To: motor design team
Subject: AC servo motor, 850 W

Builders of machine tools and transfer lines want a compact motor that drives a feed axis directly and reports its position to the drive. We will design an AC servo motor with a built-in 20-bit encoder for them, 30,000 a year.

**Rating.** 850 W: 5.39 N m continuous at 1500 rpm, 13.8 N m peak, 3000 rpm top speed. It runs in 40 °C air, bolted to a machine plate, with no fan and no brake. The drive gives three phases at 200 V, 6.9 A continuous and 17 A peak. Its tuning expects a rotor inertia of 10 to 16 kg cm². At switch-on, before the shaft has moved, three quarters of the torque must be available.

**Shaft load.** 490 N across the tip together with 98 N pushing inward. The main bearings are to be rated for 20,000 h of this at top speed.

**Interfaces**
- Machine: 130 mm square flange, pilot 110 h7 and 6 high, four M8 screws on a 145 circle.
- Shaft end: 19 h6, 40 long, tip 58 mm from the mounting face, key 5 x 5 x 25, M5 tap. Customers may add a 28 x 45 x 7 oil seal to DIN 3760.
- Power cable: MIL-DTL-5015, shell 18, insert 18-10.
- Encoder cable: ten pins, 5 V, one RS-485 data pair.

**Limits.** At most 155 mm behind the mounting face, 125 mm from the shaft axis to the end of the capped power connector, and 6.5 kg. IP67 except at the shaft opening. Insulation class F. A fitter must be able to change the encoder with the motor still on the machine.

**Our plant.** We are a motor builder. Our clean room is small, so dust-sensitive work must leave it as one closed unit. Heated fits are limited to 0.1 mm of interference on the diameter.

The designer's answer:

**What the numbers ask for**

5.39 N m at 1500 rpm is 847 W. The drive fixes the current, so the motor must give at least 0.78 N m per ampere continuously and 0.81 at the peak, and its back EMF at 3000 rpm must stay below 200 V. The tip load acts 70 mm ahead of the front bearing's middle. With 67 mm between bearings, the front one carries 490 x 137 / 67 = 1,000 N and the rear one 510 N.

**Teeth wound one at a time**

A one-piece stator needs no joints, but a winding needle must pass between its coils. I want the slots full, with neighbouring coils only about 1 mm apart at their inner ends, so no needle fits. The stator is therefore twelve separate segments, each wound in the open. A bulb on one edge slides into an undercut eye on the next, so the ring holds together before it has a frame.

Each segment is 72 sheets of M400-50A, 0.5 thick, giving a stack 36 long, 120.7 outside and 83.6 in the bore. Its coil has 38 turns of 1.0 mm wire, and four coils in series make a phase of 152 turns. I estimate 0.082 Wb of flux linkage with warm magnets. At 6.9 A that gives 1.5 x 5 x 0.082 x 6.9 x √2 = 6.0 N m, or 5.7 after 0.27 N m of drag. Cold linkage of 0.089 Wb gives 171 V between lines at 3000 rpm.

A mean turn of about 129 mm makes 0.44 ohm a phase cold and 0.57 hot, so the copper loses 3 x 6.9² x 0.57 = 81 W.

PPS-GF40 insulators cap the tooth ends. Folded liners of PET film faced with aramid paper wrap each coil, so two layers lie between neighbouring phases.

**A rotor heavy enough for the drive**

Ten poles with twelve slots cog every 6°. Two rows of magnets set 3° apart cancel most of that. The ribs that place the magnets are turned 1.5° from symmetry about the key, and half the core is turned over, so one die makes both halves.

The core stays solid because the drive wants inertia. The core and the shaft inside it give ½ x 1.2 kg x 0.037² = 8.2 kg cm², the magnets 3.0 and the balance plates 1.2. With the shaft ends the total is near 13. At 3000 rpm a 9.8 g magnet pulls outward with 38 N. Glue holds it, at 0.1 MPa where such glue bears 10, and a 0.3 mm glass band backs the glue, leaving 0.5 mm of air to the stator.

**Bearings and shaft**

The optional seal needs a 28 mm shaft, so the front bearing has a 30 bore. A slim 6006, at about 13.8 kN, would last some 14,500 h at 3000 rpm. A 6206, at about 19.5 kN, gives (19.5 / 1.0)³ million turns, or 41,000 h. A retainer clamps it in the flange. The rear 6204 slides against a wave washer, which takes up heat growth.

That washer pushes the rotor forward with 90 N, against most of the 98 N inward load. The front inner ring's press fit holds the other 8 N: its 0.012 mm grips with well over 1,000 N. The C45 shaft is most stressed at the shoulder of its 19 mm end: 490 x 40 / 673 = 29 MPa, and 10 MPa of torsion at peak torque. The notch of its 1 mm radius at most doubles both, to 68 MPa together, and C45 endures about 250 in rotating bending.

**Four housing pieces, three ways to make them**

Iron would raise about 1.1 kg of housing to 2.9 kg and the motor to 7.3 kg, so the housing is aluminium.

- **Frame.** A die-cast frame needs draft. At 1° over 47 mm, a 1.8 mm fin would end 0.2 mm thick. An extrusion in 6063-T6 keeps its fins whole.
- **Front flange.** Its corners are solid and 12 thick, so it is gravity die-cast in A356. Pockets 7 deep sink its screw heads below the mounting face.
- **Rear bracket and encoder cover.** These are thin-walled shells, die-cast in A380. One slide in the bracket's die forms the connector block.

**Holding the stator when the frame is hot**

The frame is shrunk on with a nominal 0.1 mm. Aluminium outgrows steel, so that grip is gone at a frame temperature of about 105 °C with the stator 15 K hotter. A 4 mm dowel in a groove in the stator's back takes the peak torque without it: 13.8 / 0.059 = 234 N. With the pin's tilt that presses on the frame's wall with about 80 MPa, and 6063-T6 yields at 170. A shoulder stops the stack, and epoxy fills the back grooves. Both end registers are finished with the stator in place, so the shrink does not spoil them.

**Twenty bits without extra length**

A magnetic sensor with one cycle a turn would have to split it into a million steps. An optical disc with 2048 lines needs only 512 steps per line, and 2048 x 512 = 1,048,576. U, V and W tracks give the rotor's angle within 30 electrical degrees at switch-on, and cos 30° leaves 87 % of the torque.

A bellows coupling about 20 long would take the motor to 157 mm. Instead the encoder's shaft sits in a 1:10 taper inside the motor shaft, and a flat steel leaf 0.3 thick keeps the housing from turning. The clean room delivers disc, bearings and boards as one unit. Its only opening at the back is the hole for the centre screw, which a stick-on dot closes once that screw is tight. Until then dust could reach the disc through that hole, 7.6 wide in the main board, and through the 4.5 bore of the encoder's shaft. The unit therefore leaves the clean room with a tabbed peel-off seal on each. The board's is 12 across and laps its hole by 2.2 all round; the one on the shaft's end face is 7.5 across and laps the bore by 1.5.

The taper locks itself. To change an encoder, the fitter removes the cover, the plug and the dot, takes out the two screws that hold the leaf to the bracket and then the centre screw, drops a 3 x 40 pin in the centre screw's place and turns a screw in the encoder shaft's M5 x 0.5 thread against the pin. The small bearings take none of that force.

**Leads, live parts and water**

The connector block's face stands 81.5 from the axis, which gives the solder cups room behind it. The capped connector ends at 113.

Three 1.5 mm² leads run through a clip to a keyed plug on a ring-shaped board that joins the coils in star. Their arc lets the bracket stand 45 mm off while the plug goes in. Earth has its own screw in the bracket. A turned relief keeps 2.8 mm of air between the bare coil ends and the earthed wall. The encoder's five leads plug into its main board.

O-rings of 1.5 mm in 1.15 mm grooves are squeezed by 23 %, and the flat gaskets by 20 %.

**Order of assembly**

1. Wind the segments, join the ring, solder its board, then varnish and test.
2. Heat the frame to 130 °C and lower the stator in to its shoulder.
3. Fit the front bearing and rotor to the flange, and lower them into the stator.
4. Plug in the phase leads and screw on the bracket.
5. Work under a clean-air hood until the dot is on. Peel the seal off the encoder's shaft before the taper goes in, and the board's before the centre screw. Seat the encoder's taper first and its leaf second, so the leaf lies unstrained. Store the angle offset and close the cover.

**Check against the brief**

- **Torque:** to be tested. I estimate 5.7 N m continuous and 14.1 N m peak with saturation. The peak has only 2 % in hand, which the magnets' tolerance can use up; if it does, the stack and magnets must be made longer.
- **3000 rpm on 200 V:** to be tested. The back EMF works out at 171 V; the winding's own voltage drop comes on top and has to be worked out.
- **40 °C air, class F:** to be tested. I estimate 78 °C at the frame and 102 °C in the winding. A frame that hot burns a hand within seconds, so a hot-surface label is stuck on each of the three sides that the nameplate leaves free, and the manual tells fitters to let it cool first and machine builders to guard it where people can reach it.
- **Inertia:** met, about 13 kg cm² in a range of 10 to 16.
- **Torque at switch-on:** met, 87 % at worst for the 75 % asked.
- **Shaft load and bearing rating:** met, 68 of 250 MPa in the shaft, and 41,000 h for 20,000 at the front bearing, which is the worse one. Grease life is to be tested.
- **Machine, shaft, seal and cable interfaces:** met: pilot 109.98 and 6 high, 9 mm holes on a 145 circle, shaft end 18.99 and 40 long with its tip at 58, key 5 x 5 x 25, M5 tap, a 45 mm seal seat 7.5 deep, insert 18-10, and ten encoder pins with 5 V and one data pair.
- **Size:** met, 137 of 155 mm behind the face and 113 of 125 mm to the cap's end.
- **Mass:** met, 5.5 of 6.5 kg.
- **IP67:** to be tested. The stator dowel's hole passes through the frame and relies on sealant.
- **20 bits:** met as resolution. Accuracy is coarser: 0.002 mm of disc run-out at 17 mm radius is up to 24 arc seconds, about 20 counts.
- **Encoder change on the machine:** met, but the angle offset must be measured again each time.
- **Clean room:** met, the encoder leaves as one unit with peel-off seals over both its openings. At the motor they come off under a clean-air hood, and there the dot goes on. A fitter at the machine has no hood, so what dust does to the disc during a change has to be tested.
- **Heated-fit limit:** not shown. The nominal 0.1 mm is the whole limit, and the tolerances of bore and ring come on top. Each seat must be bored to its ring's measured size, and the nominal fit reduced by the tolerance that the boring still leaves.
- **30,000 a year:** not shown. That is 360,000 coils, and the winding machines for them have to be worked out.

design.py (build123d, millimetres) builds the pieces and their assembly, and ends with product, the parts list, where each made piece names the folder of its shop programs. Its other words: bodies: what moves as one, the first standing still; joins: how the copies of a body hold; joints: a tree, each at 0 in the pose drawn; loose: taken away before the rest moves; cables: drawn only; order: each copy with the way it comes from, and how far; show: about six seconds of the product at work; stands: false if it is held, hung or bolted down; mounted: what a wall, door or bench holds; part_of: the larger machine; in_place: wound, tied or threaded where it sits; yearly: how many are made in a year; spec: the ratings, loads, sizes and flows of such a product; drives: what moves each axis; tools: tool points with their payload. Part 1 of 3:

FILE: design.py
"""AC servo motor, 850 W, 130 mm flange, with a 20-bit optical encoder."""

import functools
import math

from build123d import *


# Stations along the shaft. z = 0 is the mounting face, +z the shaft end, +x the power receptacle.
TIP_Z, STEP_Z = 58, 18
FRAME_FRONT, FRAME_REAR, BRACKET_REAR, COVER_END = -18, -65, -101, -137
KEY_ANGLE, ENCODER_ANGLE = -115, -10

# Shop practice
STOCK, LEAD_IN, SHORT_LEAD, TOOL_R = 0.5, 0.5, 0.3, 0.4  # machining stock on castings, lead-in chamfers, turned inside corner
FLANGE_STOCK = 1.1  # on the flange, which is gravity die-cast because its corners are solid
DRAFT, CORE_DRAFT = 1, 3
PITCH = {2: 0.4, 2.5: 0.45, 3: 0.5, 4: 0.7, 5: 0.8, 6: 1}
CLEAR = {2: 2.2, 2.5: 2.7, 3: 3.4, 4: 4.5, 6: 6.6}

# Mounting face: the usual 130 mm servo flange, pilot 110 h7, four M8 on a 145 circle
FLANGE, FLANGE_CORNER, PLATE = 130, 22.5, 12
PILOT_R, PILOT_H, PILOT_IN_R = 54.99, 6, 50.3
BOLT_R, BOLT_D, JACK_ANGLE, JACK_SINK = 72.5, 9, 37, 5
RECESS_Z, WEB_Z, HUB_R, HUB_Z = -1.5, -5.5, 31.8, 5.5
SEAL_R, SEAL_Z, LEDGE_R = 22.5, -2, 21  # seat for a DIN 3760 shaft seal 28 x 45 x 7
FACE_RIB_W, FACE_RIB_H, FACE_RIB_ANGLE, FACE_BLEND = 9.5, 3, 60, 1.5
TIE_R, TIE_ANGLE, TIE_POCKET_W, TIE_POCKET_H = 68, -30, 12, 7
FLANGE_SCREW, BRACKET_SCREW, TIE_WASHER_T, TIE_THREAD = 20, 22, 1.6, 13

# Frame section: a barrel with two fin groups on each side
BARREL_R, BORE_R = 64.5, 60.5
CREST = FLANGE / 2 + FRAME_FRONT * math.tan(math.radians(DRAFT))
GROUP_Y, GROUP_W, FIN, FLUTE_W, FLUTE_H, FLUTE_PITCH = 33, 12, 1.8, 2.7, 1.2, 5.4
SEAT_R, LAND_R = 60.3, 59.75  # the stator's seat, and the land behind it that stops the stator and centres the bracket
SPIGOT_PLAY, SPIGOT_IN_R, FRONT_SPIGOT, REAR_SPIGOT = 0.01, 58, 4, 3.2  # H7/js6, in registers that are finished with the stator in place
O_RING, O_CORD, O_GROOVE_R, O_GROOVE_W, O_GROOVE_H = 122, 1.5, 61.7, 2.2, 1.15
LABEL_W, LABEL_L, LABEL_T, LABEL_Z, LABEL_CORNER = 25, 36, 0.2, -22, 1.5

# Bearings (bore, outside, width, inner ring) and what holds them
FRONT_BEARING, REAR_BEARING, SMALL_BEARING = (30, 62, 16, 40), (20, 47, 14, 28.6), (8, 16, 5, 10.6)
FRONT_SEAT, REAR_SEAT = -4, -72
RETAINER_Z = FRONT_SEAT - FRONT_BEARING[2]
CLIP_Z = REAR_SEAT - REAR_BEARING[2]
NIP = 0.2  # the front bearing stands proud of its hub, so that the retainer clamps the narrowest one too
RETAINER_R, RETAINER_IN_R, RETAINER_T, RETAINER_SCREW_R, RETAINER_THREAD = 41, 27, 2.5, 35.5, 9
SINK_D = 2.24 * 3  # for ISO 10642 M3
WAVE_R, WAVE_IN_R, WAVE_T, WAVES, WAVE_GAP, WAVE_SQUEEZE = 23.1, 19.3, 0.45, 4, 2.5, 0.2
CLIP_T, CLIP_GROOVE_D, CLIP_GROOVE_W = 1.2, 19, 1.3  # DIN 471, 20 x 1.2

# Shaft. End 19 h6 with a 5 x 5 key in a P9 keyway, and an M5 tap
END_D, STEP_D, KEY, KEY_L, KEYWAY_W, KEYWAY_H, END_THREAD = 18.99, 28, 5, 25, 4.98, 3, 12
COLLAR_D, CORE_D, NECK_D, TAIL_D, TAIL_Z = 37, 32, 26, 14, -92.5
SEAT_FIT, CORE_FIT, RELIEF_W, RELIEF_H = 0.012, 0.04, 1.5, 0.25  # k5 seats, knurled core seat, reliefs
CORE_KEY_W, CORE_KEY_H, KEY_PLAY = 4, 2, 0.1  # keyway that clocks the core
TAPER_D, TAPER, TAPER_L, TAPER_DEPTH, TAPER_THREAD = 9.25, 1 / 10, 7, 8, 8.5  # the usual 1:10 encoder taper of 9.25, drawn in by an M4 screw

# Stator: 12 segments, each a bonded stack with one coil
TEETH, SHEET, STACK, STACK_FRONT = 12, 0.5, 36, -25.5
STACK_REAR, LAYERS = STACK_FRONT - STACK, round(STACK / SHEET)
SHRINK, GAP_R = 0.1, 41.8  # the frame grips up to 105 C with the stator 15 K hotter; pin, shoulder, locks and epoxy hold without it
STATOR_R = SEAT_R + SHRINK / 2
STATOR_PIN, STATOR_PIN_Z, BACK_GROOVE_X = (4, 6), -32, 58.2  # a dowel under the nameplate keys the stator by the groove in a segment's back
TOOTH_W, SLOT_X, NECK_X, SHOE_X, SHOE_W = 11.6, 53.5, 44.1, 42.2, 16.4
LOCK_R, LOCK_D, LOCK_OUT, LOCK_PLAY, PEG_D, PEG_X = 57.9, 2.4, 0.8, 0.02, 2, (48.5, 56)
LINER_T, LINER_LAP, LINER_BEND, LINER_FLAP_Y = 0.25, 3, 0.5, 11.4  # 3.25 of creepage from the wire to the core
WRAP_GAP, WRAP_R = 0.05, 45.5  # the flap over the coil: its distance from the middle of the slot, and its tip
WIRE, ENAMEL, WIRE_PITCH, ROWS, WIRE_LAYERS, SADDLE_R = 1, 0.035, 1.1, 8, 5, 1.5  # 38 turns of grade 2 wire, class 200
WIRE_R = WIRE / 2 + ENAMEL
COIL_OUT_X = SLOT_X - LINER_T
COIL_IN_X = COIL_OUT_X - ROWS * WIRE_PITCH
CHEEK_T, CHEEK_H, CHEEK_X, CHEEK_Y, POST_H, RECESS = 1.9, 10.5, COIL_IN_X - LINER_T, 12.5, 12.5, 7
STAKE_X, STAKE_D, STAKE_HOLE, STAKE_HEAD_D, STAKE_HEAD_H = CHEEK_X - CHEEK_T / 2, 1.5, 1.9, 3, 0.6
PIN_D, PIN_L, PIN_DEPTH, PIN_FIT, PIN_BOSS_D, PIN_HOLE = 1, 8, 3, 0.08, 3, 1.3  # terminal pins, whose knurl bites into the insulator
TERMINALS = ((54.7, 3.5), (42.7, 8))  # of a coil's start and end, seen from the rear
BOARD_T, RING_BOARD_R, RING_BOARD_IN_R = 1.6, 56.4, 30
PHASE_TEETH = (8, 4, 0)  # first tooth of U, V, W: forward is anticlockwise, seen from the load

# Phase connector on the connection board: two by two at 5.7 pitch, three ways used
PHASE_R, PHASE_ANGLE, PHASE_PITCH, PHASE_HOLE, PHASE_PEG = 34.6, 161, 5.7, 1.8, 3
PHASE_SOCKET, PHASE_PLUG, PHASE_DEPTH, PHASE_FLOOR = (14.8, 12, 13.5), (20, 9.8, 10.4), 9, 1.9

# Rotor: 10 poles in two rows, half a cogging period apart
POLES, ROTOR_R, MAGNET_T, MAGNET_EDGE, MAGNET_ARC, SKEW, BAND_T = 10, 37, 4, 1.6, 34, 3, 0.3
MAGNET_L = STACK / 2 - 0.2
POLE_RIB_W, POLE_RIB_H = 1.1, 0.8  # a rib on each side places a magnet within 0.1
DIMPLE_R, DIMPLE_D, DIMPLE_H, DIMPLES = 27, 3, 0.3, 5
BALANCE_R, BALANCE_T, BALANCE_HOLE = 40, 2, 5

# Rear bracket
RIM_H, LUG_H, CUP_R, CUP_END_R = 4, 10, 63, 58
CUP_FIN_Y, CUP_FIN_T, CUP_FIN_END_R, CUP_FIN_END_Z = (24.5, 30.7, 36.9), 3, 61.7, -97
FLOOR_Z, REAR_HUB_R, REAR_HUB_Z, THROAT_R, THROAT_Z = -98, 26.8, -71, 12, -92
PAD_R, PAD_IN_R, PAD_Z, PAD_D, POCKET_R = 36.8, 34.3, -104, 7, 24.5
BOSS_D, BOSS_Z, EARTH_AT, EARTH_ANGLE, EARTH_THREAD = 9, -89, (33, -24), 65, 7.5
LIVE_Z, LEAD_D, LEAD_R = -78, 2.4, 46  # air round the connection board, and the way of the phase leads
LIVE_R, LIVE_W = 59.2, 8  # a turned relief keeps the earthed wall clear of the bare coil ends and the board's lands
CLAMP_ANGLE, CLAMP_D, CLAMP_W, CLAMP_T, CLAMP_REACH = 58, 5.4, 9, 1.2, 9.5  # the clip that holds those leads
POWER_Z, BLOCK, BLOCK_X, BLOCK_WALL, BLOCK_THREAD = -83, 35, 81.5, 3.5, 7.5

# Power receptacle: MIL-DTL-5015 box mount, shell 18, thread 1 1/8-18 UNEF
POWER_HOLES, POWER_PLATE, POWER_D, POWER_BORE, POWER_MOUTH_X = 27, 3.2, 28.6, 24, 104
POWER_PIN_D, POWER_PIN_PITCH, POWER_CUP = 2.4, 6.6, 10
SEAL_T, SEAL_SET, WASHER_T = 0.75, 0.6, 0.8  # receptacle gaskets, free and squeezed; spring washer
CAP_D, CAP_FROM, CAP_SHOULDER, CAP_TIP = 30.2, 86.5, 106, 113

# Encoder cover and its receptacle
COVER_R, COVER_WALL, COVER_CORNER, COVER_DRAFT, COVER_LIP, COVER_LIP_H = 39.5, 2.5, 3.4, 1.5, 2, 4
GASKET_T, GASKET_SET, EAR_R, EAR_D, EAR_THREAD, STOP_D, STOP_HOLE = 2, 1.6, 46.5, 11.5, 8, 7, 7.3
GASKET_IN_R = COVER_R - COVER_WALL + 0.3
COVER_H = BRACKET_REAR - GASKET_SET - COVER_END
SIGNAL_Z, SIGNAL_X, SIGNAL_PLATE, SIGNAL_HOLES = -124, 42.5, (41, 22, 2.5), (35, 16)
SIGNAL_D, SIGNAL_L, SIGNAL_PIN_R, SIGNAL_CUP, SIGNAL_BORE, SIGNAL_THREAD = 15, 17, 3.8, 8, 13, 7
SIGNAL_H = BRACKET_REAR - GASKET_SET - SIGNAL_Z
NOSE_W, NOSE_X, NOSE_IN_W, NOSE_IN_X = 46, 44, 30, 38.5

# Encoder, measured rearward from its seat on the bracket
LEG_D, LEG_H, DECK_T, CASE_R = 6, 5.5, 3, 28.5
DECK = LEG_H + DECK_T
LIP_T, LIP_R, SMALL_FIT, GLUE_PLAY, HUB_FIT = 1, 6.8, 0.006, 0.02, 0.025  # inner rings on a k5 seat, outer rings bonded, disc hub pressed
SPACER_L, SPACER_D, SPACER_BORE, PRELOAD_GAP, PRELOAD_R, PRELOAD_IN_R, PRELOAD_T, PRELOAD_WAVES = 5, 15.9, 13, 1.5, 7.9, 6.6, 0.2, 3
COUPLING_T, COUPLING_R, COUPLING_IN_R, ARM_Y, ARM_W, ARM_ROOT = 0.3, 20.5, 12.5, 23.5, 1.5, 8
BRACKET_ARM, HOUSING_ARM = 22, 18  # from an arm's root to its eye
CENTRE_SCREW, CENTRE_HOLE, DUST_SEAL_D, DUST_SEAL_T = 40, 7.6, 12, 0.2
BACK_OFF_D, BACK_OFF_PITCH, BACK_OFF_THREAD = 5, 0.5, 5  # M5 x 0.5, for a screw that forces the taper apart in service
DOWEL, DOWELS, DOWEL_Z, DOWEL_HOLE = (2, 6), ((14.5, -14), (14.5, 14)), 4, 2.05
RING_H, RING_T, POST_R, POST_D, POST_ANGLE, POST_SPIGOT_D, POST_SPIGOT_H = 10.5, 1.2, 25, 5.6, 60, 4.5, 0.8
DISC_R, DISC_BORE, DISC_T, DISC_Z, DISC_PLAY, TRACK_R, SPINDLE_END = 20, 12, 1, 11, 0.1, 17, 14  # the play is room to centre the disc on its track
SENSOR_T, SENSOR_R, SENSOR_IN_X, SENSOR_W, SENSOR_SCREW_R, SENSOR_SCREW_ANGLE = 0.8, 26.8, 11.5, 34, 23.6, 35
HEADER_AT, HEADER_ROWS, HEADER_PITCH, HEADER_HOLE, LED_D, LED_PITCH, LED_HOLE, LED_SEAT = (23, 6.5), 5, 1.27, 0.65, 3, 2.54, 0.9, 9.2
SOCKET_AT, SOCKET, PLUG, PLUG_PITCH = (-6, 12), (4.2, 10.8, 4.3), (5.7, 7.4, 2.6), 1.25

LOW, HIGH = (Align.CENTER, Align.CENTER, Align.MIN), (Align.CENTER, Align.CENTER, Align.MAX)
FLIP = Rot(180, 0, 0)


def slope(degrees):
    return math.tan(math.radians(degrees))


def polar(r, degrees):
    return r * math.cos(math.radians(degrees)), r * math.sin(math.radians(degrees))


def circle_of(r, count, first=0):
    return [polar(r, first + 360 * k / count) for k in range(count)]


def grid_of(a, b):
    return [(i * a / 2, j * b / 2) for i, j in ((1, 1), (-1, 1), (-1, -1), (1, -1))]


def rearward(z):
    return Plane((0, 0, z), x_dir=(1, 0, 0), z_dir=(0, 0, -1))


def outline(points, plane=Plane.XZ):
    """A closed sketch through (u, v) or (u, v, corner radius); by default a half section for revolving."""
    with BuildSketch(plane) as sketch:
        Polygon(*[p[:2] for p in points], align=None)
        for u, v, radius in (p for p in points if len(p) > 2):
            fillet(sketch.vertices().sort_by_distance((u, v, 0))[0], radius)
    return sketch.sketch


def drilled_depth(size, thread):
    return thread + 3 * PITCH[size]


def tapped(size, thread):
    """A blind metric thread with its tap drill, down from each current location."""
    Cylinder(size / 2, thread, align=HIGH, mode=Mode.SUBTRACT)
    Cylinder((size - PITCH[size]) / 2, drilled_depth(size, thread), align=HIGH, mode=Mode.SUBTRACT)


def boss(d, height, root=1.0):
    """A cast boss with draft and a root fillet, standing on z = 0."""
    foot = d / 2 + height * slope(2)
    with BuildPart() as part:
        revolve(outline([(0, -0.5), (foot + 1.5 * root, -0.5), (foot + 1.5 * root, 0), (foot, 0, root), (d / 2, height), (0, height)]), Axis.Z)
    return part.part


def rib(width, height, start, end, draft, root=1.0):
    """A cast rib along x with draft and fillets, standing on z = 0."""
    foot = width / 2 + height * slope(draft)
    side = [(foot + 1.5 * root, -0.5), (foot + 1.5 * root, 0), (foot, 0, root), (width / 2, height, 0.6)]
    with BuildPart() as part:
        extrude(outline(side + [(-p[0], *p[1:]) for p in side[::-1]], Plane.YZ.offset(start)), end - start, dir=(1, 0, 0))
    return part.part


def barrel_outline(plane, grow=0.0):
    """The barrel with its eight fin groups, as the frame, the flange and the bracket share it."""
    with BuildSketch(plane) as sketch:
        Circle(BARREL_R + grow)
        with PolarLocations(0, 4):
            with Locations((CREST + grow, GROUP_Y), (CREST + grow, -GROUP_Y)):
                Rectangle(20, GROUP_W + 2 * grow, align=(Align.MAX, Align.CENTER))
        corners = [v for v in sketch.vertices() if abs(v.Y) > 1]
        fillet([v for v in corners if Vector(v).length < BARREL_R + 1], 1.5 - grow)
        fillet([v for v in sketch.vertices() if Vector(v).length > BARREL_R + 4], 0.5 + grow)
    return sketch.sketch


def o_ring_groove(z, way):
    inside, outside = O_GROOVE_R - O_GROOVE_W / 2, O_GROOVE_R + O_GROOVE_W / 2
    return outline([(inside, z), (outside, z), (outside, z + way * O_GROOVE_H), (inside, z + way * O_GROOVE_H)])


# ---------------------------------------------------------------- housing

TIES = circle_of(TIE_R, 4, TIE_ANGLE)
HUB_END = RETAINER_Z + NIP
FRONT_SEAT_R = FRONT_BEARING[1] / 2
SPIGOT_R, REAR_SPIGOT_R = BORE_R - SPIGOT_PLAY / 2, LAND_R - SPIGOT_PLAY / 2
FLANGE_FACE = [(PILOT_R - 2 * LEAD_IN, PILOT_H + LEAD_IN), (PILOT_R, PILOT_H - LEAD_IN), (PILOT_R, 0, TOOL_R), (86, 0)]
FLANGE_SEAL_SEAT = [(SEAL_R + 2 * LEAD_IN, HUB_Z + LEAD_IN), (SEAL_R, HUB_Z - LEAD_IN), (SEAL_R, SEAL_Z, TOOL_R), (LEDGE_R - 1, SEAL_Z)]
FLANGE_BEARING_SEAT = [(42, HUB_END), (FRONT_SEAT_R + LEAD_IN, HUB_END), (FRONT_SEAT_R, HUB_END + LEAD_IN), (FRONT_SEAT_R, FRONT_SEAT, TOOL_R),
                       (RETAINER_IN_R, FRONT_SEAT), (RETAINER_IN_R, FRONT_SEAT + 0.6, TOOL_R), (LEDGE_R, FRONT_SEAT + 0.6), (LEDGE_R, SEAL_Z + 1)]
FLANGE_SPIGOT = [(SPIGOT_R - 2 * LEAD_IN, FRAME_FRONT - FRONT_SPIGOT - LEAD_IN), (SPIGOT_R, FRAME_FRONT - FRONT_SPIGOT + LEAD_IN), (SPIGOT_R, FRAME_FRONT), (78, FRAME_FRONT)]


def tie_pocket():
    """The U-shaped pocket that sinks a flange screw, open to the edge."""
    x, y = polar(TIE_R, TIE_ANGLE)
    with BuildPart() as part:
        with BuildSketch(rearward(FLANGE_STOCK)):
            with Locations((x + 5, -y)):
                SlotCenterToCenter(10, TIE_POCKET_W + 0.4)
        extrude(amount=TIE_POCKET_H + FLANGE_STOCK, taper=CORE_DRAFT)
        fillet(part.edges().group_by(Axis.Z)[0], 0.6)
    return part.part


def face_recess():
    """The hollow between hub and pilot, with three ribs that blend into both."""
    foot = FACE_RIB_W / 2 + FACE_RIB_H * slope(12)
    side = [(foot, RECESS_Z), (FACE_RIB_W / 2, RECESS_Z + FACE_RIB_H, 0.6)]
    with BuildPart() as one_rib:
        extrude(outline(side + [(-p[0], *p[1:]) for p in side[::-1]], Plane.YZ.offset(HUB_R - 3)), PILOT_IN_R - HUB_R + 4, dir=(1, 0, 0))
    with BuildPart() as part:
        revolve(outline([(HUB_R - 2, PILOT_H + 1), (HUB_R - 2, HUB_Z), (HUB_R, HUB_Z, 0.6), (HUB_R + 0.5, RECESS_Z), (PILOT_IN_R - 0.5, RECESS_Z), (PILOT_IN_R, PILOT_H, 0.6),
                         (PILOT_IN_R + 2, PILOT_H), (PILOT_IN_R + 2, PILOT_H + 1)]), Axis.Z)
        with PolarLocations(0, 3, FACE_RIB_ANGLE):
            add(one_rib.part, mode=Mode.SUBTRACT)
        fillet(part.edges().group_by(Axis.Z)[0] + [e for e in part.edges().filter_by(GeomType.CIRCLE) if abs(e.center().Z - RECESS_Z - FACE_RIB_H) < 0.01], FACE_BLEND)
    return part.part


@functools.cache
def flange_casting():
    grow = (FLANGE_STOCK - FRAME_FRONT) * slope(DRAFT)
    spigot_end, hub_end, seat_r = FRAME_FRONT - FRONT_SPIGOT, HUB_END - FLANGE_STOCK, FRONT_SEAT_R - FLANGE_STOCK
    with BuildPart() as part:
        with BuildSketch(rearward(FLANGE_STOCK)):
            RectangleRounded(2 * (CREST + grow), 2 * (CREST + grow), FLANGE_CORNER)
        extrude(amount=PLATE + FLANGE_STOCK, taper=DRAFT)
        extrude(barrel_outline(rearward(FLANGE_STOCK), grow), 2 * FLANGE_STOCK - FRAME_FRONT, taper=DRAFT)
        Cylinder(BORE_R, 2 * TIP_Z, mode=Mode.SUBTRACT)
        revolve(outline([
            (LEDGE_R - FLANGE_STOCK, SEAL_Z + FLANGE_STOCK), (SEAL_R - FLANGE_STOCK - 0.4, SEAL_Z + FLANGE_STOCK, 0.8), (SEAL_R - FLANGE_STOCK, HUB_Z), (HUB_R + 3, HUB_Z),
            (PILOT_IN_R - 3, PILOT_H), (PILOT_R + FLANGE_STOCK, PILOT_H),
            (PILOT_R + FLANGE_STOCK + 0.2, FLANGE_STOCK, 0.8), (BORE_R + 3, FLANGE_STOCK), (BORE_R + 3, FRAME_FRONT - FLANGE_STOCK), (BORE_R + FLANGE_STOCK + 0.2, FRAME_FRONT - FLANGE_STOCK, 0.8),
            (BORE_R + FLANGE_STOCK, spigot_end), (SPIGOT_IN_R, spigot_end), (SPIGOT_IN_R - 0.8, WEB_Z, 2), (FRONT_SEAT_R + 4.3, WEB_Z, 2), (FRONT_SEAT_R + 3.5, hub_end),
            (seat_r, hub_end), (seat_r - 0.7, FRONT_SEAT - FLANGE_STOCK, 0.8), (LEDGE_R - FLANGE_STOCK, FRONT_SEAT - FLANGE_STOCK)]), Axis.Z)
        add(face_recess(), mode=Mode.SUBTRACT)
        with Locations(rearward(WEB_Z).location):  # inner ribs and the retainer's bosses
            with PolarLocations(0, 6, 30):
                add(rib(2.5, 6, FRONT_SEAT_R + 2, SPIGOT_IN_R + 1, CORE_DRAFT))
            with PolarLocations(RETAINER_SCREW_R, 3, FACE_RIB_ANGLE):
                add(boss(7, WEB_Z - hub_end, 0.6))
        with PolarLocations(0, 4):
            add(tie_pocket(), mode=Mode.SUBTRACT)
        with Locations((0, 0, FLANGE_STOCK)), PolarLocations(BOLT_R, 4, 45):
            Cone(BOLT_D / 2 - 1.8, BOLT_D / 2 - FLANGE_STOCK, PLATE + FLANGE_STOCK, align=HIGH, mode=Mode.SUBTRACT)
    return part.part


def make_front_flange():
    with BuildPart() as part:
        add(flange_casting())
        revolve(outline([*FLANGE_FACE, (86, PILOT_H + LEAD_IN)]), Axis.Z, mode=Mode.SUBTRACT)
        revolve(outline([(0, HUB_Z + LEAD_IN), *FLANGE_SEAL_SEAT, (0, SEAL_Z)]), Axis.Z, mode=Mode.SUBTRACT)
        revolve(outline([(0, HUB_END - 2), (42, HUB_END - 2), *FLANGE_BEARING_SEAT, (0, SEAL_Z + 1)]), Axis.Z, mode=Mode.SUBTRACT)
        revolve(outline([*FLANGE_SPIGOT, (78, FLANGE_SPIGOT[0][1])]), Axis.Z, mode=Mode.SUBTRACT)
        revolve(o_ring_groove(FRAME_FRONT, 1), Axis.Z, mode=Mode.SUBTRACT)
        with PolarLocations(BOLT_R, 4, 45):
            Hole(BOLT_D / 2)
        with PolarLocations(BOLT_R, 4, JACK_ANGLE):
            CounterSinkHole(4 / 2, JACK_SINK / 2, counter_sink_angle=90)  # M4, for jacking the motor off its seat
        with PolarLocations(TIE_R, 4, TIE_ANGLE):
            Hole(CLEAR[6] / 2)
        with Locations(rearward(HUB_END).location), PolarLocations(RETAINER_SCREW_R, 3, FACE_RIB_ANGLE):
            tapped(3, RETAINER_THREAD)
    return part.part


def frame_section():
    """The extruded section: one group on each side is fluted and takes the screws, the other is three fins."""
    gap = (GROUP_W - 3 * FIN) / 2
    with BuildSketch() as sketch:
        add(barrel_outline(Plane.XY))
        with PolarLocations(0, 4):
            with Locations(*[(CREST - FLUTE_H + FLUTE_W, -GROUP_Y + side * FLUTE_PITCH / 2) for side in (-1, 1)]):
                RectangleRounded(2 * FLUTE_W, FLUTE_W, 1, mode=Mode.SUBTRACT)
            for y in (GROUP_Y - (gap + FIN) / 2, GROUP_Y + (gap + FIN) / 2):
                with Locations((math.sqrt(BARREL_R**2 - y**2), y)):
                    RectangleRounded(16, gap, 1.5, align=(Align.MIN, Align.CENTER), mode=Mode.SUBTRACT)
    return sketch.sketch


FRAME_L, STATOR_STOP = FRAME_FRONT - FRAME_REAR, STACK_REAR - FRAME_REAR
# From the front: the flange's register, a lead-in, the stator's seat, its shoulder, and the bracket's register
FRAME_BORE = [(BORE_R + SHORT_LEAD, FRAME_L), (BORE_R, FRAME_L - LEAD_IN), (BORE_R, FRAME_L - FRONT_SPIGOT - 1), (SEAT_R, FRAME_L - FRONT_SPIGOT - 2),
              (SEAT_R, STATOR_STOP), (LAND_R, STATOR_STOP), (LAND_R, SHORT_LEAD), (LAND_R + SHORT_LEAD, 0)]
FRAME_RELIEF = (2 * (SEAT_R + RELIEF_H), STATOR_STOP, STATOR_STOP + 1)
STATOR_PIN_SEAT = Location(Plane((BARREL_R, 0, STATOR_PIN_Z - FRAME_REAR), x_dir=(0, 1, 0), z_dir=(1, 0, 0)))


def make_frame():
    d, low, high = FRAME_RELIEF
    with BuildPart() as part:
        extrude(frame_section(), FRAME_L)
        revolve(outline([(0, FRAME_L), *FRAME_BORE, (0, 0)]), Axis.Z, mode=Mode.SUBTRACT)
        with Locations((0, 0, low)):
            Cylinder(d / 2, high - low, align=LOW, mode=Mode.SUBTRACT)
        with Locations(STATOR_PIN_SEAT):
            CounterSinkHole(STATOR_PIN[0] / 2, STATOR_PIN[0] / 2 + SHORT_LEAD, STATOR_PIN[1], 90)
        with Locations((0, 0, FRAME_L)), PolarLocations(TIE_R, 4, TIE_ANGLE):
            tapped(6, TIE_THREAD)
        with Locations(FLIP), PolarLocations(TIE_R, 4, -TIE_ANGLE):
            tapped(6, TIE_THREAD)
    return part.part


REAR_SEAT_R, WAVE_Z = REAR_BEARING[1] / 2 + 0.01, CLIP_Z - WAVE_GAP  # H7: the outer ring slides
BRACKET_SPIGOT = [(REAR_SPIGOT_R - 2 * SHORT_LEAD, FRAME_REAR + REAR_SPIGOT + SHORT_LEAD), (REAR_SPIGOT_R, FRAME_REAR + REAR_SPIGOT - SHORT_LEAD), (REAR_SPIGOT_R, FRAME_REAR), (78, FRAME_REAR)]
BRACKET_BEARING_SEAT = [(REAR_SEAT_R + 2 * LEAD_IN, REAR_HUB_Z + LEAD_IN), (REAR_SEAT_R, REAR_HUB_Z - LEAD_IN), (REAR_SEAT_R, WAVE_Z, TOOL_R), (THROAT_R - 1, WAVE_Z)]
BRACKET_BACK = [(POCKET_R, PAD_Z), (PAD_R - LEAD_IN, PAD_Z), (PAD_R, PAD_Z + LEAD_IN), (PAD_R, BRACKET_REAR, TOOL_R), (CUP_END_R, BRACKET_REAR)]
CAST_SPIGOT_Z = FRAME_REAR + REAR_SPIGOT + STOCK
BRACKET_ROOM = [(0, CAST_SPIGOT_Z), (SPIGOT_IN_R + 0.3, CAST_SPIGOT_Z), (SPIGOT_IN_R, LIVE_Z), (CUP_END_R - 3.2, FLOOR_Z, 2), (REAR_HUB_R + 1.2, FLOOR_Z, 1.5), (REAR_HUB_R, REAR_HUB_Z),
                (REAR_SEAT_R - STOCK, REAR_HUB_Z), (REAR_SEAT_R - STOCK - 0.7, WAVE_Z + STOCK, 0.8), (THROAT_R, WAVE_Z + STOCK), (THROAT_R - 0.3, THROAT_Z), (0, THROAT_Z)]
COVER_SCREWS = circle_of(EAR_R, 4, 45 + ENCODER_ANGLE)
BRACKET_EYES, HOUSING_EYES = [(side * BRACKET_ARM, side * ARM_Y) for side in (1, -1)], [(side * ARM_Y, -side * HOUSING_ARM) for side in (1, -1)]
PADS = circle_of(math.hypot(BRACKET_ARM, ARM_Y), 2, ENCODER_ANGLE - math.degrees(math.atan2(ARM_Y, BRACKET_ARM)))
CLAMP_AT = polar(LEAD_R - CLAMP_REACH, CLAMP_ANGLE)
BLOCK_TOP = Plane((BLOCK_X + STOCK, 0, POWER_Z), x_dir=(0, 1, 0), z_dir=(-1, 0, 0))


def block_pocket():
    """The way for the leads through the connector block, round the four screw bosses."""
    wide, narrow = BLOCK / 2 - BLOCK_WALL, POWER_HOLES / 2 - BLOCK_WALL
    quarter = [(wide, narrow, 1.5), (narrow, narrow, 2.2), (narrow, wide, 1.5)]
    with BuildPart() as part:
        extrude(outline([(*tuple(Vector(u, v).rotate(Axis.Z, 90 * k))[:2], radius) for k in range(4) for u, v, radius in quarter], BLOCK_TOP), 32, taper=2)
    return part.part


@functools.cache
def bracket_casting():
    face, back, rim, pad = FRAME_REAR + STOCK, BRACKET_REAR - STOCK, FRAME_REAR - RIM_H, PAD_Z - STOCK
    with BuildPart() as fins:
        with BuildSketch(rearward(rim)):
            with PolarLocations(0, 4), Locations(*[(CUP_END_R - 4, -y) for y in CUP_FIN_Y]):
                Rectangle(24, CUP_FIN_T)
        extrude(amount=rim - CUP_FIN_END_Z, taper=DRAFT)
        revolve(outline([(0, rim), (BARREL_R - 0.1, rim), (CUP_FIN_END_R, CUP_FIN_END_Z, 1.5), (0, CUP_FIN_END_Z)]), Axis.Z, mode=Mode.INTERSECT)
    with BuildPart() as part:
        revolve(outline([
            (0, CAST_SPIGOT_Z), (LAND_R + STOCK, CAST_SPIGOT_Z), (LAND_R + STOCK + 0.1, face), (CUP_R, face), (CUP_R, rim), (CUP_END_R, back, 4),
            (PAD_R + STOCK + 0.2, back, 0.8), (PAD_R + STOCK, pad), (PAD_IN_R, pad), (PAD_IN_R - 0.3, BRACKET_REAR, 0.8), (POCKET_R, BRACKET_REAR, 1),
            (POCKET_R - 0.6, THROAT_Z, 1), (0, THROAT_Z)]), Axis.Z)
        with Locations(*[Pos(x, y, BRACKET_REAR) * FLIP for x, y in PADS]):  # for the encoder's coupling
            add(boss(PAD_D, BRACKET_REAR - pad, 0.6))
        extrude(barrel_outline(rearward(face)), face - rim, taper=DRAFT)
        with BuildSketch(rearward(face)):
            with PolarLocations(0, 4), Locations((CREST, GROUP_Y)):
                RectangleRounded(20, GROUP_W, 0.5, align=(Align.MAX, Align.CENTER))
        extrude(amount=LUG_H + STOCK, taper=DRAFT)
        add(fins.part)
        with BuildSketch(Plane.YZ.offset(BLOCK_X + STOCK - 30)):
            with Locations((0, POWER_Z)):
                RectangleRounded(BLOCK + 1, BLOCK + 1, 3)
        extrude(amount=30, taper=DRAFT)
        revolve(outline(BRACKET_ROOM), Axis.Z, mode=Mode.SUBTRACT)
        add(block_pocket(), mode=Mode.SUBTRACT)
        with Locations(*[(x, y, face) for x, y in TIES]):
            Cone(CLEAR[6] / 2 - 0.8, CLEAR[6] / 2 - 0.3, LUG_H + STOCK, align=HIGH, mode=Mode.SUBTRACT)
        with Locations(*[(x, y, FLOOR_Z) for x, y in (*COVER_SCREWS, EARTH_AT, CLAMP_AT)]):
            add(boss(BOSS_D, BOSS_Z - FLOOR_Z))
    return part.part


def make_rear_bracket():
    with BuildPart() as part:
        add(bracket_casting())
        split(bisect_by=Plane.XY.offset(FRAME_REAR + REAR_SPIGOT), keep=Keep.BOTTOM)
        revolve(outline([*BRACKET_SPIGOT, (78, BRACKET_SPIGOT[0][1])]), Axis.Z, mode=Mode.SUBTRACT)
        revolve(o_ring_groove(FRAME_REAR, -1), Axis.Z, mode=Mode.SUBTRACT)
        revolve(outline([(0, REAR_HUB_Z + LEAD_IN), *BRACKET_BEARING_SEAT, (0, WAVE_Z)]), Axis.Z, mode=Mode.SUBTRACT)
        revolve(outline([(RING_BOARD_R, LIVE_Z), (LIVE_R, LIVE_Z), (LIVE_R, LIVE_Z + LIVE_W), (RING_BOARD_R, LIVE_Z + LIVE_W)]), Axis.Z, mode=Mode.SUBTRACT)
        revolve(outline([(POCKET_R, PAD_Z - 1), *BRACKET_BACK, (CUP_END_R, PAD_Z - 1)]), Axis.Z, mode=Mode.SUBTRACT)
        split(bisect_by=Plane.YZ.offset(BLOCK_X), keep=Keep.BOTTOM)
        with Locations(POWER_SEAT), Locations(*grid_of(POWER_HOLES, POWER_HOLES)):
            tapped(3, BLOCK_THREAD)
        with Locations((0, 0, FRAME_REAR)), PolarLocations(TIE_R, 4, TIE_ANGLE):
            Hole(CLEAR[6] / 2, LUG_H + 1)
        with Locations(*[Pos(x, y, BRACKET_REAR) * FLIP for x, y in COVER_SCREWS]):
            tapped(4, EAR_THREAD)
        with Locations(*[(x, y, PAD_Z) for x, y in PADS]):
            Hole(3 / 2, FLOOR_Z - PAD_Z + 1)
        with Locations((*EARTH_AT, BOSS_Z), (*CLAMP_AT, BOSS_Z)):
            tapped(4, EARTH_THREAD)
    return part.part


POWER_SEAT = Location(Plane((BLOCK_X, 0, POWER_Z), x_dir=(0, 1, 0), z_dir=(1, 0, 0)))
SIGNAL_SEAT = Location(Plane((SIGNAL_X, 0, SIGNAL_H), x_dir=(0, 1, 0), z_dir=(1, 0, 0)))
SIGNAL_LAND = SIGNAL_H - SIGNAL_PLATE[1] / 2 - 1


def cover_outline(r, nose_x, nose_w, corner):
    """A round cap with a square nose toward the receptacle."""
    with BuildSketch() as sketch:
        Circle(r)
        RectangleRounded(nose_x, nose_w, corner, align=(Align.MIN, Align.CENTER))
        fillet([v for v in sketch.vertices() if abs(abs(v.Y) - nose_w / 2) < 0.01 and Vector(v).length < r + 0.01], 2)
    return sketch.sketch


def cover_foot():
    """The lip and four ears that the cover and its gasket share."""
    with BuildSketch() as sketch:
        Circle(COVER_R + COVER_LIP)
        RectangleRounded(NOSE_X + 1, NOSE_W + 2 * COVER_LIP, 5, align=(Align.MIN, Align.CENTER))
        with PolarLocations(EAR_R - 5, 4, 45):
            SlotCenterToCenter(10, EAR_D)
        fillet([v for v in sketch.vertices() if abs(Vector(v).length - COVER_R - COVER_LIP) < 0.01 and v.X < 30], 2)
    return sketch.sketch


def cover_room():
    with BuildPart() as part:
        extrude(cover_outline(COVER_R - COVER_WALL, NOSE_IN_X, NOSE_IN_W, 2.5), COVER_H - COVER_WALL, taper=COVER_DRAFT)
        fillet(part.edges().group_by(Axis.Z)[-1], 0.9)
    return part.part


@functools.cache
def cover_casting():
    with BuildPart() as part:
        extrude(cover_outline(COVER_R, NOSE_X, NOSE_W, 4.8), COVER_H, taper=COVER_DRAFT)
        fillet(part.edges().group_by(Axis.Z)[-1], COVER_CORNER)
        extrude(cover_foot(), COVER_LIP_H, taper=2)
        with PolarLocations(EAR_R, 4, 45):  # the screws clamp these feet, which set the gasket's squeeze
            Cone(STOP_D / 2 - 0.05, STOP_D / 2, GASKET_SET, align=HIGH)
        add(cover_room(), mode=Mode.SUBTRACT)
    return part.part


def make_encoder_cover():
    with BuildPart() as part:
        add(cover_casting())
        with Locations((SIGNAL_X, 0, SIGNAL_LAND)):
            Box(5, NOSE_W, COVER_H, align=(Align.MIN, Align.CENTER, Align.MIN), mode=Mode.SUBTRACT)
        with Locations(SIGNAL_SEAT):
            Hole(SIGNAL_BORE / 2, 7)
            with Locations(*grid_of(*SIGNAL_HOLES)):
                tapped(3, SIGNAL_THREAD)
        with PolarLocations(EAR_R, 4, 45):
            Hole(CLEAR[4] / 2, COVER_LIP_H + 1)
    return part.part


def make_cover_gasket():
    with BuildPart() as part:
        with BuildSketch():
            add(cover_foot())
            Circle(GASKET_IN_R, mode=Mode.SUBTRACT)
            with PolarLocations(EAR_R, 4, 45):
                Circle(STOP_HOLE / 2, mode=Mode.SUBTRACT)
        extrude(amount=GASKET_T)
    return part.part


def make_nameplate():
    """Film on the barrel; it touches the barrel along the y axis."""
    with BuildPart() as part:
        with BuildSketch():
            RectangleRounded(2 * BARREL_R * math.sin(LABEL_W / 2 / BARREL_R), LABEL_L, LABEL_CORNER)
        extrude(amount=5, both=True)
        with BuildSketch(Plane.XZ), Locations((0, -BARREL_R)):
            Circle(BARREL_R + LABEL_T)
            Circle(BARREL_R, mode=Mode.SUBTRACT)
        extrude(amount=LABEL_L, both=True, mode=Mode.INTERSECT)
    return part.part


def make_bearing_retainer():
    with BuildPart() as part:
        with BuildSketch():
            Circle(RETAINER_R)
            Circle(RETAINER_IN_R, mode=Mode.SUBTRACT)
        extrude(amount=RETAINER_T)
        with Locations((0, 0, RETAINER_T)), PolarLocations(RETAINER_SCREW_R, 3, FACE_RIB_ANGLE):
            CounterSinkHole(CLEAR[3] / 2, SINK_D / 2, counter_sink_angle=90)
    return part.part


# ---------------------------------------------------------------- stator

def make_stator_lamination():
    """The bulb on one edge slides into the next segment's eye, which is undercut, so that the ring holds together by itself."""
    edge = slope(180 / TEETH)
    side = [(70, 70 * edge), (SLOT_X, SLOT_X * edge), (SLOT_X, TOOTH_W / 2, 0.5), (NECK_X, TOOTH_W / 2, 1), (SHOE_X, SHOE_W / 2, 0.5), (GAP_R - 5, SHOE_W / 2)]
    bulb, eye = (Vector(LOCK_R, LOCK_OUT).rotate(Axis.Z, way * 180 / TEETH) for way in (1, -1))
    with BuildPart() as part:
        with BuildSketch() as sketch:
            Circle(STATOR_R, mode=Mode.ADD)
            Circle(GAP_R, mode=Mode.SUBTRACT)
            add(outline(side + [(p[0], -p[1], *p[2:]) for p in side[::-1]], Plane.XY), mode=Mode.INTERSECT)
            with Locations(bulb):
                Circle(LOCK_D / 2 - LOCK_PLAY)
            with Locations(eye):
                Circle(LOCK_D / 2, mode=Mode.SUBTRACT)
            fillet([v for v in sketch.vertices() if abs(abs(v.Y) - v.X * edge) < 0.001 and abs(Vector(v).length - LOCK_R) < LOCK_D / 2], 0.25)
            with Locations((BACK_GROOVE_X, 0)):
                RectangleRounded(5, STATOR_PIN[0] + KEY_PLAY, 0.25, align=(Align.MIN, Align.CENTER), mode=Mode.SUBTRACT)
            with Locations(*[(x, 0) for x in PEG_X]):
                Circle(PEG_D / 2, mode=Mode.SUBTRACT)
        extrude(amount=SHEET)
    return part.part


LINER_L = STACK + 2 * LINER_LAP


def liner_face(inset):
    """The corners of the liner's outer face (0) or inner face (its thickness), from the shoe round to the tip of the flap over the coil."""
    y, gap, half = TOOTH_W / 2 + inset, WRAP_GAP + inset, 180 / TEETH
    tip = Vector(WRAP_R, -gap).rotate(Axis.Z, half)
    return [(CHEEK_X + inset, LINER_FLAP_Y), (CHEEK_X + inset, y), (SLOT_X - inset, y), (SLOT_X - inset, tip.Y + (SLOT_X - inset - tip.X) * slope(half)), (tip.X, tip.Y)]


def make_slot_liner():
    """Wraps one side of a coil: it keeps it off shoe, tooth and yoke, and off the next coil. z = 0 is the middle of the stack."""
    outside, inside = ([face[0], *[(*corner, LINER_BEND + LINER_T - inset) for corner in face[1:-1]], face[-1]] for inset in (0, LINER_T) for face in [liner_face(inset)])
    with BuildPart() as part:
        extrude(outline(outside + inside[::-1], Plane.XY), LINER_L / 2, both=True)
    return part.part


def insulator():
    """Caps one end of a tooth: a saddle for the coil between cheeks, a foot that the liners lap, and two locating pegs."""
    half, top, inner = TOOTH_W / 2 + LINER_T, LINER_LAP + SADDLE_R, CHEEK_X - CHEEK_T
    with BuildPart() as part:
        with BuildSketch():
            Circle(PEG_X[1] + 1.5)
            foot = [(inner, 10), (CHEEK_X, 10), (CHEEK_X, TOOTH_W / 2, 0.5), (SLOT_X, TOOTH_W / 2, 0.5), (SLOT_X, CHEEK_Y), (BORE_R, CHEEK_Y)]
            add(outline(foot + [(p[0], -p[1], *p[2:]) for p in foot[::-1]], Plane.XY), mode=Mode.INTERSECT)
        extrude(amount=LINER_LAP)
        with BuildSketch(Plane.YZ.offset(COIL_IN_X - 0.5)), Locations((0, LINER_LAP)):
            RectangleRounded(2 * half, 2 * SADDLE_R + 0.02, SADDLE_R)
            Rectangle(3 * half, SADDLE_R, align=(Align.CENTER, Align.MIN), mode=Mode.INTERSECT)
        extrude(amount=SLOT_X - COIL_IN_X + 0.5)
        with BuildSketch(Plane.XY.offset(top)), Locations(((COIL_IN_X + COIL_OUT_X) / 2, 0)):
            RectangleRounded(RECESS, RECESS, 1)  # recess for heat-conducting varnish
        extrude(amount=1.8 - top, taper=DRAFT, mode=Mode.SUBTRACT)
        with BuildSketch(Plane.XY.offset(LINER_LAP)):
            with Locations((inner + CHEEK_T / 2, 0)):
                Rectangle(CHEEK_T, 20)
            with Locations(*[(SLOT_X + CHEEK_T / 2, side * (CHEEK_Y + half + 0.3) / 2) for side in (-1, 1)]):
                Rectangle(CHEEK_T, CHEEK_Y - half - 0.3)
        extrude(amount=CHEEK_H - LINER_LAP, taper=DRAFT)
        with Locations(*[(x, 0) for x in PEG_X]):
            Cylinder(PEG_D / 2 - 0.1, 2.5, align=HIGH)
        chamfer(part.edges().group_by(Axis.Z)[0], 0.3)
    return part.part


def make_front_insulator():
    return insulator()


def terminal_insulator():
    """With a boss for each terminal pin, and three posts under the connection board."""
    boss_r, height = PIN_BOSS_D / 2, CHEEK_H - LINER_LAP
    with BuildPart() as part:
        add(insulator())
        with Locations(*[(x, y, LINER_LAP) for x, y in TERMINALS]):
            Cone(boss_r - 0.02, boss_r - 0.1, height, align=LOW)
        with Locations(*TERMINALS):
            Cylinder(boss_r - 0.02, LINER_LAP, align=LOW)
        with Locations(*[(x, y, CHEEK_H) for x, y in TERMINALS]):
            Hole((PIN_D - PIN_FIT) / 2, PIN_DEPTH)
        with BuildSketch(Plane.XY.offset(CHEEK_H)), Locations((STAKE_X, 0), *[(SLOT_X + CHEEK_T / 2, side * (CHEEK_Y - 2.5)) for side in (-1, 1)]):
            Rectangle(CHEEK_T - 2 * height * slope(DRAFT), 4)
        extrude(amount=POST_H - CHEEK_H, taper=DRAFT)
    return part.part


def rear_insulator_blank():
    """As moulded: the pin still stands straight, with the plastic for its head and a point that finds the board's hole."""
    with BuildPart() as part:
        add(terminal_insulator())
        with Locations((STAKE_X, 0, POST_H)):
            Cylinder(STAKE_D / 2, BOARD_T + STAKE_HEAD_H * (STAKE_HEAD_D / STAKE_D) ** 2 + LEAD_IN / 2, align=LOW)
        chamfer(part.edges().group_by(Axis.Z)[-1], LEAD_IN)
    return part.part


def make_rear_insulator():
    with BuildPart() as part:
        add(terminal_insulator())
        with Locations((STAKE_X, 0, POST_H)):
            Cylinder(STAKE_D / 2, BOARD_T, align=LOW)
        with Locations((STAKE_X, 0, POST_H + BOARD_T)):
            Cylinder(STAKE_HEAD_D / 2, STAKE_HEAD_H, align=LOW)
    return part.part


HOOK_R, HOOK_H, TURN_R = PIN_D / 2 + WIRE / 2, CHEEK_H + WIRE_PITCH / 2, SADDLE_R + WIRE_R  # the ends are stripped where they hook round their pins
# The wire's first point, its heading and the side that it bends to; z = 0 is the middle of the stack
COIL_START = ((TERMINALS[0][0] + HOOK_R, -TERMINALS[0][1], -STACK / 2 - HOOK_H), (0, -1, 0), (-1, 0, 0))
RISER_X = COIL_OUT_X + 0.75 * WIRE_PITCH  # the start goes down to the first layer outside the coil


def coil_bends():
    """Each bend as (straight before it, turn about the wire, angle, radius, step toward the bore). Each layer steps from row to row at the other end of the tooth."""
    (start_x, start_y), (end_x, end_y) = TERMINALS
    across, half, radius, rise = TOOTH_W + 2 * (LINER_T - SADDLE_R), WIRE_PITCH / 2, TURN_R, HOOK_H - LINER_LAP - TURN_R
    bends = [(0, 0, 180, HOOK_R, 0), (start_y - TURN_R, -90, 90, TURN_R, start_x - HOOK_R - RISER_X), (rise - 2 * TURN_R, 180, 90, TURN_R, half), (across / 2 - TURN_R, 180, 90, TURN_R, 1.5 * half)]
    bends += [(LINER_L, 0, 90, radius, 0), (across, 0, 90, radius, 0)]
    for layer in range(WIRE_LAYERS):
        step = -half / 2 if layer % 2 else half / 2
        bends += [(LINER_L, 0, 90, radius, step), (across, 0, 90, radius, 3 * step), (LINER_L, 0, 90, radius, 0), (across, 0, 90, radius, 0)] * (ROWS - 1)
        if layer < WIRE_LAYERS - 1:
            bends += [(LINER_L + WIRE_PITCH, 0, 90, radius, 0), (across, 0, 90, radius := radius + WIRE_PITCH, 0)]
    reach = Vector(end_x - COIL_IN_X - half, across / 2 + radius - end_y)  # from the last turn to its pin
    swing = math.degrees(math.atan2(reach.X, reach.Y) + math.asin(HOOK_R / reach.length))
    return bends + [(LINER_L + rise, swing, 90, TURN_R, 0), (math.sqrt(reach.length**2 - HOOK_R**2) - TURN_R, -90, 180, HOOK_R, 0)]

def make_coil():
    here, heading, toward = map(Vector, COIL_START)
    section = Plane(here, z_dir=heading)
    with BuildPart() as part:
        with BuildLine() as path:
            for straight, turn, angle, radius, step in coil_bends():
                start, toward = here + heading * straight, toward.rotate(Axis((0, 0, 0), heading), turn)
                centre, about = start + toward * radius, Axis((0, 0, 0), heading.cross(toward))
                end = centre - toward.rotate(about, angle) * radius - Vector(step, 0, 0)
                if straight:
                    Line(here, start)
                if step:
                    axis = Plane(centre, x_dir=-toward, z_dir=(-step, 0, 0))
                    add(axis * Edge.make_helix(4 * abs(step), abs(step), radius, lefthand=axis.y_dir.dot(heading) < 0))
                else:
                    TangentArc(start, end, tangent=heading)
                here, heading, toward = end, heading.rotate(about, angle), toward.rotate(about, angle)
        with BuildSketch(section):
            Circle(WIRE_R)
        sweep(path=path.wire(), is_frenet=True)
    return part.part


def terminals(tooth):
    """The pins of a coil's start and end on the connection board, seen from the rear."""
    return [tuple(Vector(pin).rotate(Axis.Z, -360 * tooth / TEETH))[:2] for pin in TERMINALS]


# The phase socket's mouth on the board, and from there its three legs (U, V, W) and its peg
PHASE_SEAT = Rot(0, 0, PHASE_ANGLE) * Pos(PHASE_R, PHASE_SOCKET[0] / 2 - 1) * Rot(0, 0, 90)
PHASE_LEGS = [(-PHASE_SOCKET[0] - 1.1 - row * PHASE_PITCH, side * PHASE_PITCH / 2) for row, side in ((1, -1), (0, -1), (1, 1))]
PHASE_PEG_AT = (-8.6, 0)
*PHASE_PADS, PHASE_PEG_PAD = [tuple((PHASE_SEAT * Pos(x, y)).position)[:2] for x, y in (*PHASE_LEGS, PHASE_PEG_AT)]


def make_connection_board():
    with BuildPart() as part:
        with BuildSketch():
            Circle(RING_BOARD_R)
            Circle(RING_BOARD_IN_R, mode=Mode.SUBTRACT)
            pins = [pin for tooth in range(TEETH) for pin in terminals(tooth)]
            for places, d in ((pins, PIN_HOLE), (circle_of(STAKE_X, TEETH), STAKE_HOLE), (PHASE_PADS, PHASE_HOLE), ([PHASE_PEG_PAD], PHASE_PEG)):
                with Locations(*places):
                    Circle(d / 2, mode=Mode.SUBTRACT)
        extrude(amount=BOARD_T)
    return part.part


# ---------------------------------------------------------------- rotor

COLLAR_Z = STACK_FRONT + BALANCE_T
# Diameter, free end and shoulder of each step, from the shaft's two ends inward to the collar
SHAFT_FRONT = [(END_D, TIP_Z, STEP_Z), (STEP_D, STEP_Z, FRONT_SEAT + 0.6), (FRONT_BEARING[0] + SEAT_FIT, FRONT_SEAT + 0.6, RETAINER_Z)]
SHAFT_REAR = [(TAIL_D, TAIL_Z, CLIP_Z - 3), (REAR_BEARING[0] + SEAT_FIT, CLIP_Z - 3, REAR_SEAT), (NECK_D, REAR_SEAT, STACK_REAR - BALANCE_T - 1.5), (CORE_D + CORE_FIT, STACK_REAR - BALANCE_T - 1.5, COLLAR_Z)]
# Root diameter, from and to of the three reliefs and the circlip groove
SHAFT_GROOVES = [(FRONT_BEARING[0] - 2 * RELIEF_H, RETAINER_Z, RETAINER_Z + RELIEF_W), (CORE_D - 2 * RELIEF_H, COLLAR_Z - RELIEF_W / 2, COLLAR_Z),
                 (REAR_BEARING[0] - 2 * RELIEF_H, REAR_SEAT - RELIEF_W, REAR_SEAT), (CLIP_GROOVE_D, CLIP_Z - CLIP_GROOVE_W, CLIP_Z)]
CENTRE_D, CORE_KEY_END, TAPER_FLOOR = 6, STACK_FRONT - 0.3, TAIL_Z + TAPER_DEPTH
TAPER_BORE = [(TAPER_D / 2 + SHORT_LEAD, TAIL_Z), ((TAPER_D - TAPER * LEAD_IN) / 2, TAIL_Z + LEAD_IN), ((TAPER_D - TAPER * TAPER_DEPTH) / 2, TAPER_FLOOR)]


def stepped(steps):
    """Half section of shaft steps, each with its lead-in chamfer and shoulder radius."""
    points = []
    for d, end, shoulder in steps:
        way = math.copysign(LEAD_IN, shoulder - end)
        points += [(d / 2 - LEAD_IN, end), (d / 2, end + way), (d / 2, shoulder, 1 if shoulder == STEP_Z else TOOL_R)]
    return points


def make_shaft():
    with BuildPart() as part:
        revolve(outline([(0, TIP_Z), *stepped(SHAFT_FRONT), (COLLAR_D / 2, RETAINER_Z), (COLLAR_D / 2, COLLAR_Z), *stepped(SHAFT_REAR)[::-1], (0, TAIL_Z)]), Axis.Z)
        for d, low, high in SHAFT_GROOVES:
            revolve(outline([(d / 2, low), (d / 2 + 1, low), (d / 2 + 1, high), (d / 2, high)]), Axis.Z, mode=Mode.SUBTRACT)
        with Locations((0, 0, TIP_Z)):
            tapped(5, END_THREAD)
            Cone(0, CENTRE_D / 2, CENTRE_D / 2 / slope(30), align=HIGH, mode=Mode.SUBTRACT)
        with BuildSketch(Plane.YZ.offset(END_D / 2 - KEYWAY_H)), Locations((0, TIP_Z)):
            SlotOverall(2 * KEY_L, KEYWAY_W, rotation=90)
        extrude(amount=KEY, mode=Mode.SUBTRACT)
        with BuildSketch(Plane.YZ.offset(CORE_D / 2 - CORE_KEY_H)), Locations((0, (CORE_KEY_END + REAR_SEAT) / 2)):
            SlotCenterToCenter(CORE_KEY_END - REAR_SEAT, CORE_KEY_W, rotation=90)
        extrude(amount=CORE_KEY_W, mode=Mode.SUBTRACT)
        revolve(outline([(0, TAIL_Z), *TAPER_BORE, (0, TAPER_FLOOR)]), Axis.Z, mode=Mode.SUBTRACT)
        with Locations(Pos(0, 0, TAPER_FLOOR) * FLIP):
            tapped(4, TAPER_THREAD)
    return part.part


def make_rotor_lamination():
    """Half-sheared dimples lock each sheet into the next. The ribs stand half the skew off the key, so that the half core that is turned over gives the other half."""
    with BuildPart() as part:
        with BuildSketch():
            Circle(ROTOR_R)
            with PolarLocations(ROTOR_R, POLES, 180 / POLES + SKEW / 2):
                RectangleRounded(2 * POLE_RIB_H, POLE_RIB_W, 0.25)
            Circle(CORE_D / 2, mode=Mode.SUBTRACT)
            with Locations((CORE_D / 2, 0)):
                RectangleRounded(2 * (CORE_KEY_H - 2 * KEY_PLAY), CORE_KEY_W - KEY_PLAY, 0.3)
        extrude(amount=SHEET)
        with Locations((0, 0, SHEET)), PolarLocations(DIMPLE_R, DIMPLES):
            Cylinder(DIMPLE_D / 2 + 0.01, DIMPLE_H, align=LOW)
        with PolarLocations(DIMPLE_R, DIMPLES):
            Cylinder(DIMPLE_D / 2, DIMPLE_H, align=LOW, mode=Mode.SUBTRACT)
    return part.part


def make_balance_plate():
    """Its holes take balancing putty and clear the core's dimples."""
    with BuildPart() as part:
        with BuildSketch():
            Circle(BALANCE_R)
            Circle(CORE_D / 2, mode=Mode.SUBTRACT)
            with PolarLocations(DIMPLE_R, 2 * DIMPLES):
                Circle(BALANCE_HOLE / 2, mode=Mode.SUBTRACT)
        extrude(amount=BALANCE_T)
    return part.part


def make_magnet():
    feet, edges = ([polar(r, side * MAGNET_ARC / 2) for side in (-1, 1)] for r in (ROTOR_R, ROTOR_R + MAGNET_EDGE))
    with BuildPart() as part:
        with BuildSketch():
            with BuildLine():
                ThreePointArc(feet[0], (ROTOR_R, 0), feet[1])
                ThreePointArc(edges[0], (ROTOR_R + MAGNET_T, 0), edges[1])
                Line(feet[0], edges[0])
                Line(feet[1], edges[1])
            make_face()
        extrude(amount=MAGNET_L)
    return part.part


def make_magnet_band():
    with BuildPart() as part:
        Cylinder(ROTOR_R + MAGNET_T + BAND_T, STACK, align=LOW)
        Hole(ROTOR_R + MAGNET_T)
    return part.part


# ---------------------------------------------------------------- encoder

def make_coupling():
    """A leaf that keeps the encoder from turning. Two arms along x hang it on the bracket and two along y hold the housing:
    they bend as the shaft runs out or grows, and take the torque along their length."""
    with BuildPart() as part:
        with BuildSketch() as sketch:
            Circle(COUPLING_R)
            for first, length, screw_size in ((0, BRACKET_ARM, 3), (-90, HOUSING_ARM, 2.5)):
                with PolarLocations(0, 2, first):
                    Rectangle(ARM_ROOT, ARM_Y + ARM_W / 2, align=(Align.MAX, Align.MIN))
                    with Locations((0, ARM_Y)):
                        Rectangle(length, ARM_W, align=(Align.MIN, Align.CENTER))
                    with Locations((length, ARM_Y)):
                        Circle(LEG_D / 2)
                        Circle(CLEAR[screw_size] / 2, mode=Mode.SUBTRACT)
            Circle(COUPLING_IN_R, mode=Mode.SUBTRACT)
            fillet(sketch.face().outer_wire().vertices(), 0.8)
        extrude(amount=COUPLING_T)
    return part.part


SMALL_SEAT_R, SMALL_SEAT = (SMALL_BEARING[1] + GLUE_PLAY) / 2, DECK - LIP_T
SPACER_Z = SMALL_SEAT - SMALL_BEARING[2] - SPACER_L
SPINDLE_SEAT = SPACER_Z - PRELOAD_GAP - SMALL_BEARING[2]
SMALL_BEARINGS, HOUSING_HUB_Z = (SPINDLE_SEAT, SMALL_SEAT - SMALL_BEARING[2]), SPINDLE_SEAT - LEAD_IN
HOUSING_BORE = [(SMALL_SEAT_R + 0.6, HOUSING_HUB_Z - 0.3), (SMALL_SEAT_R, HOUSING_HUB_Z + 0.3), (SMALL_SEAT_R, SMALL_SEAT), (LIP_R - 0.5, SMALL_SEAT)]
LEG_R, LEG_ANGLE = math.hypot(ARM_Y, HOUSING_ARM), -math.degrees(math.atan2(HOUSING_ARM, ARM_Y))
POSTS = circle_of(POST_R, 3, POST_ANGLE)
SENSOR_SCREWS = [polar(SENSOR_SCREW_R, side * SENSOR_SCREW_ANGLE) for side in (-1, 1)]
HEADER_PINS = [(HEADER_AT[0] + (i - 0.5) * HEADER_PITCH, HEADER_AT[1] + ((HEADER_ROWS - 1) / 2 - j) * HEADER_PITCH) for j in range(HEADER_ROWS) for i in range(2)]
HEADER_POCKET = (4.5, 8.3)
LED_LEADS = [(TRACK_R, side * LED_PITCH / 2) for side in (-1, 1)]
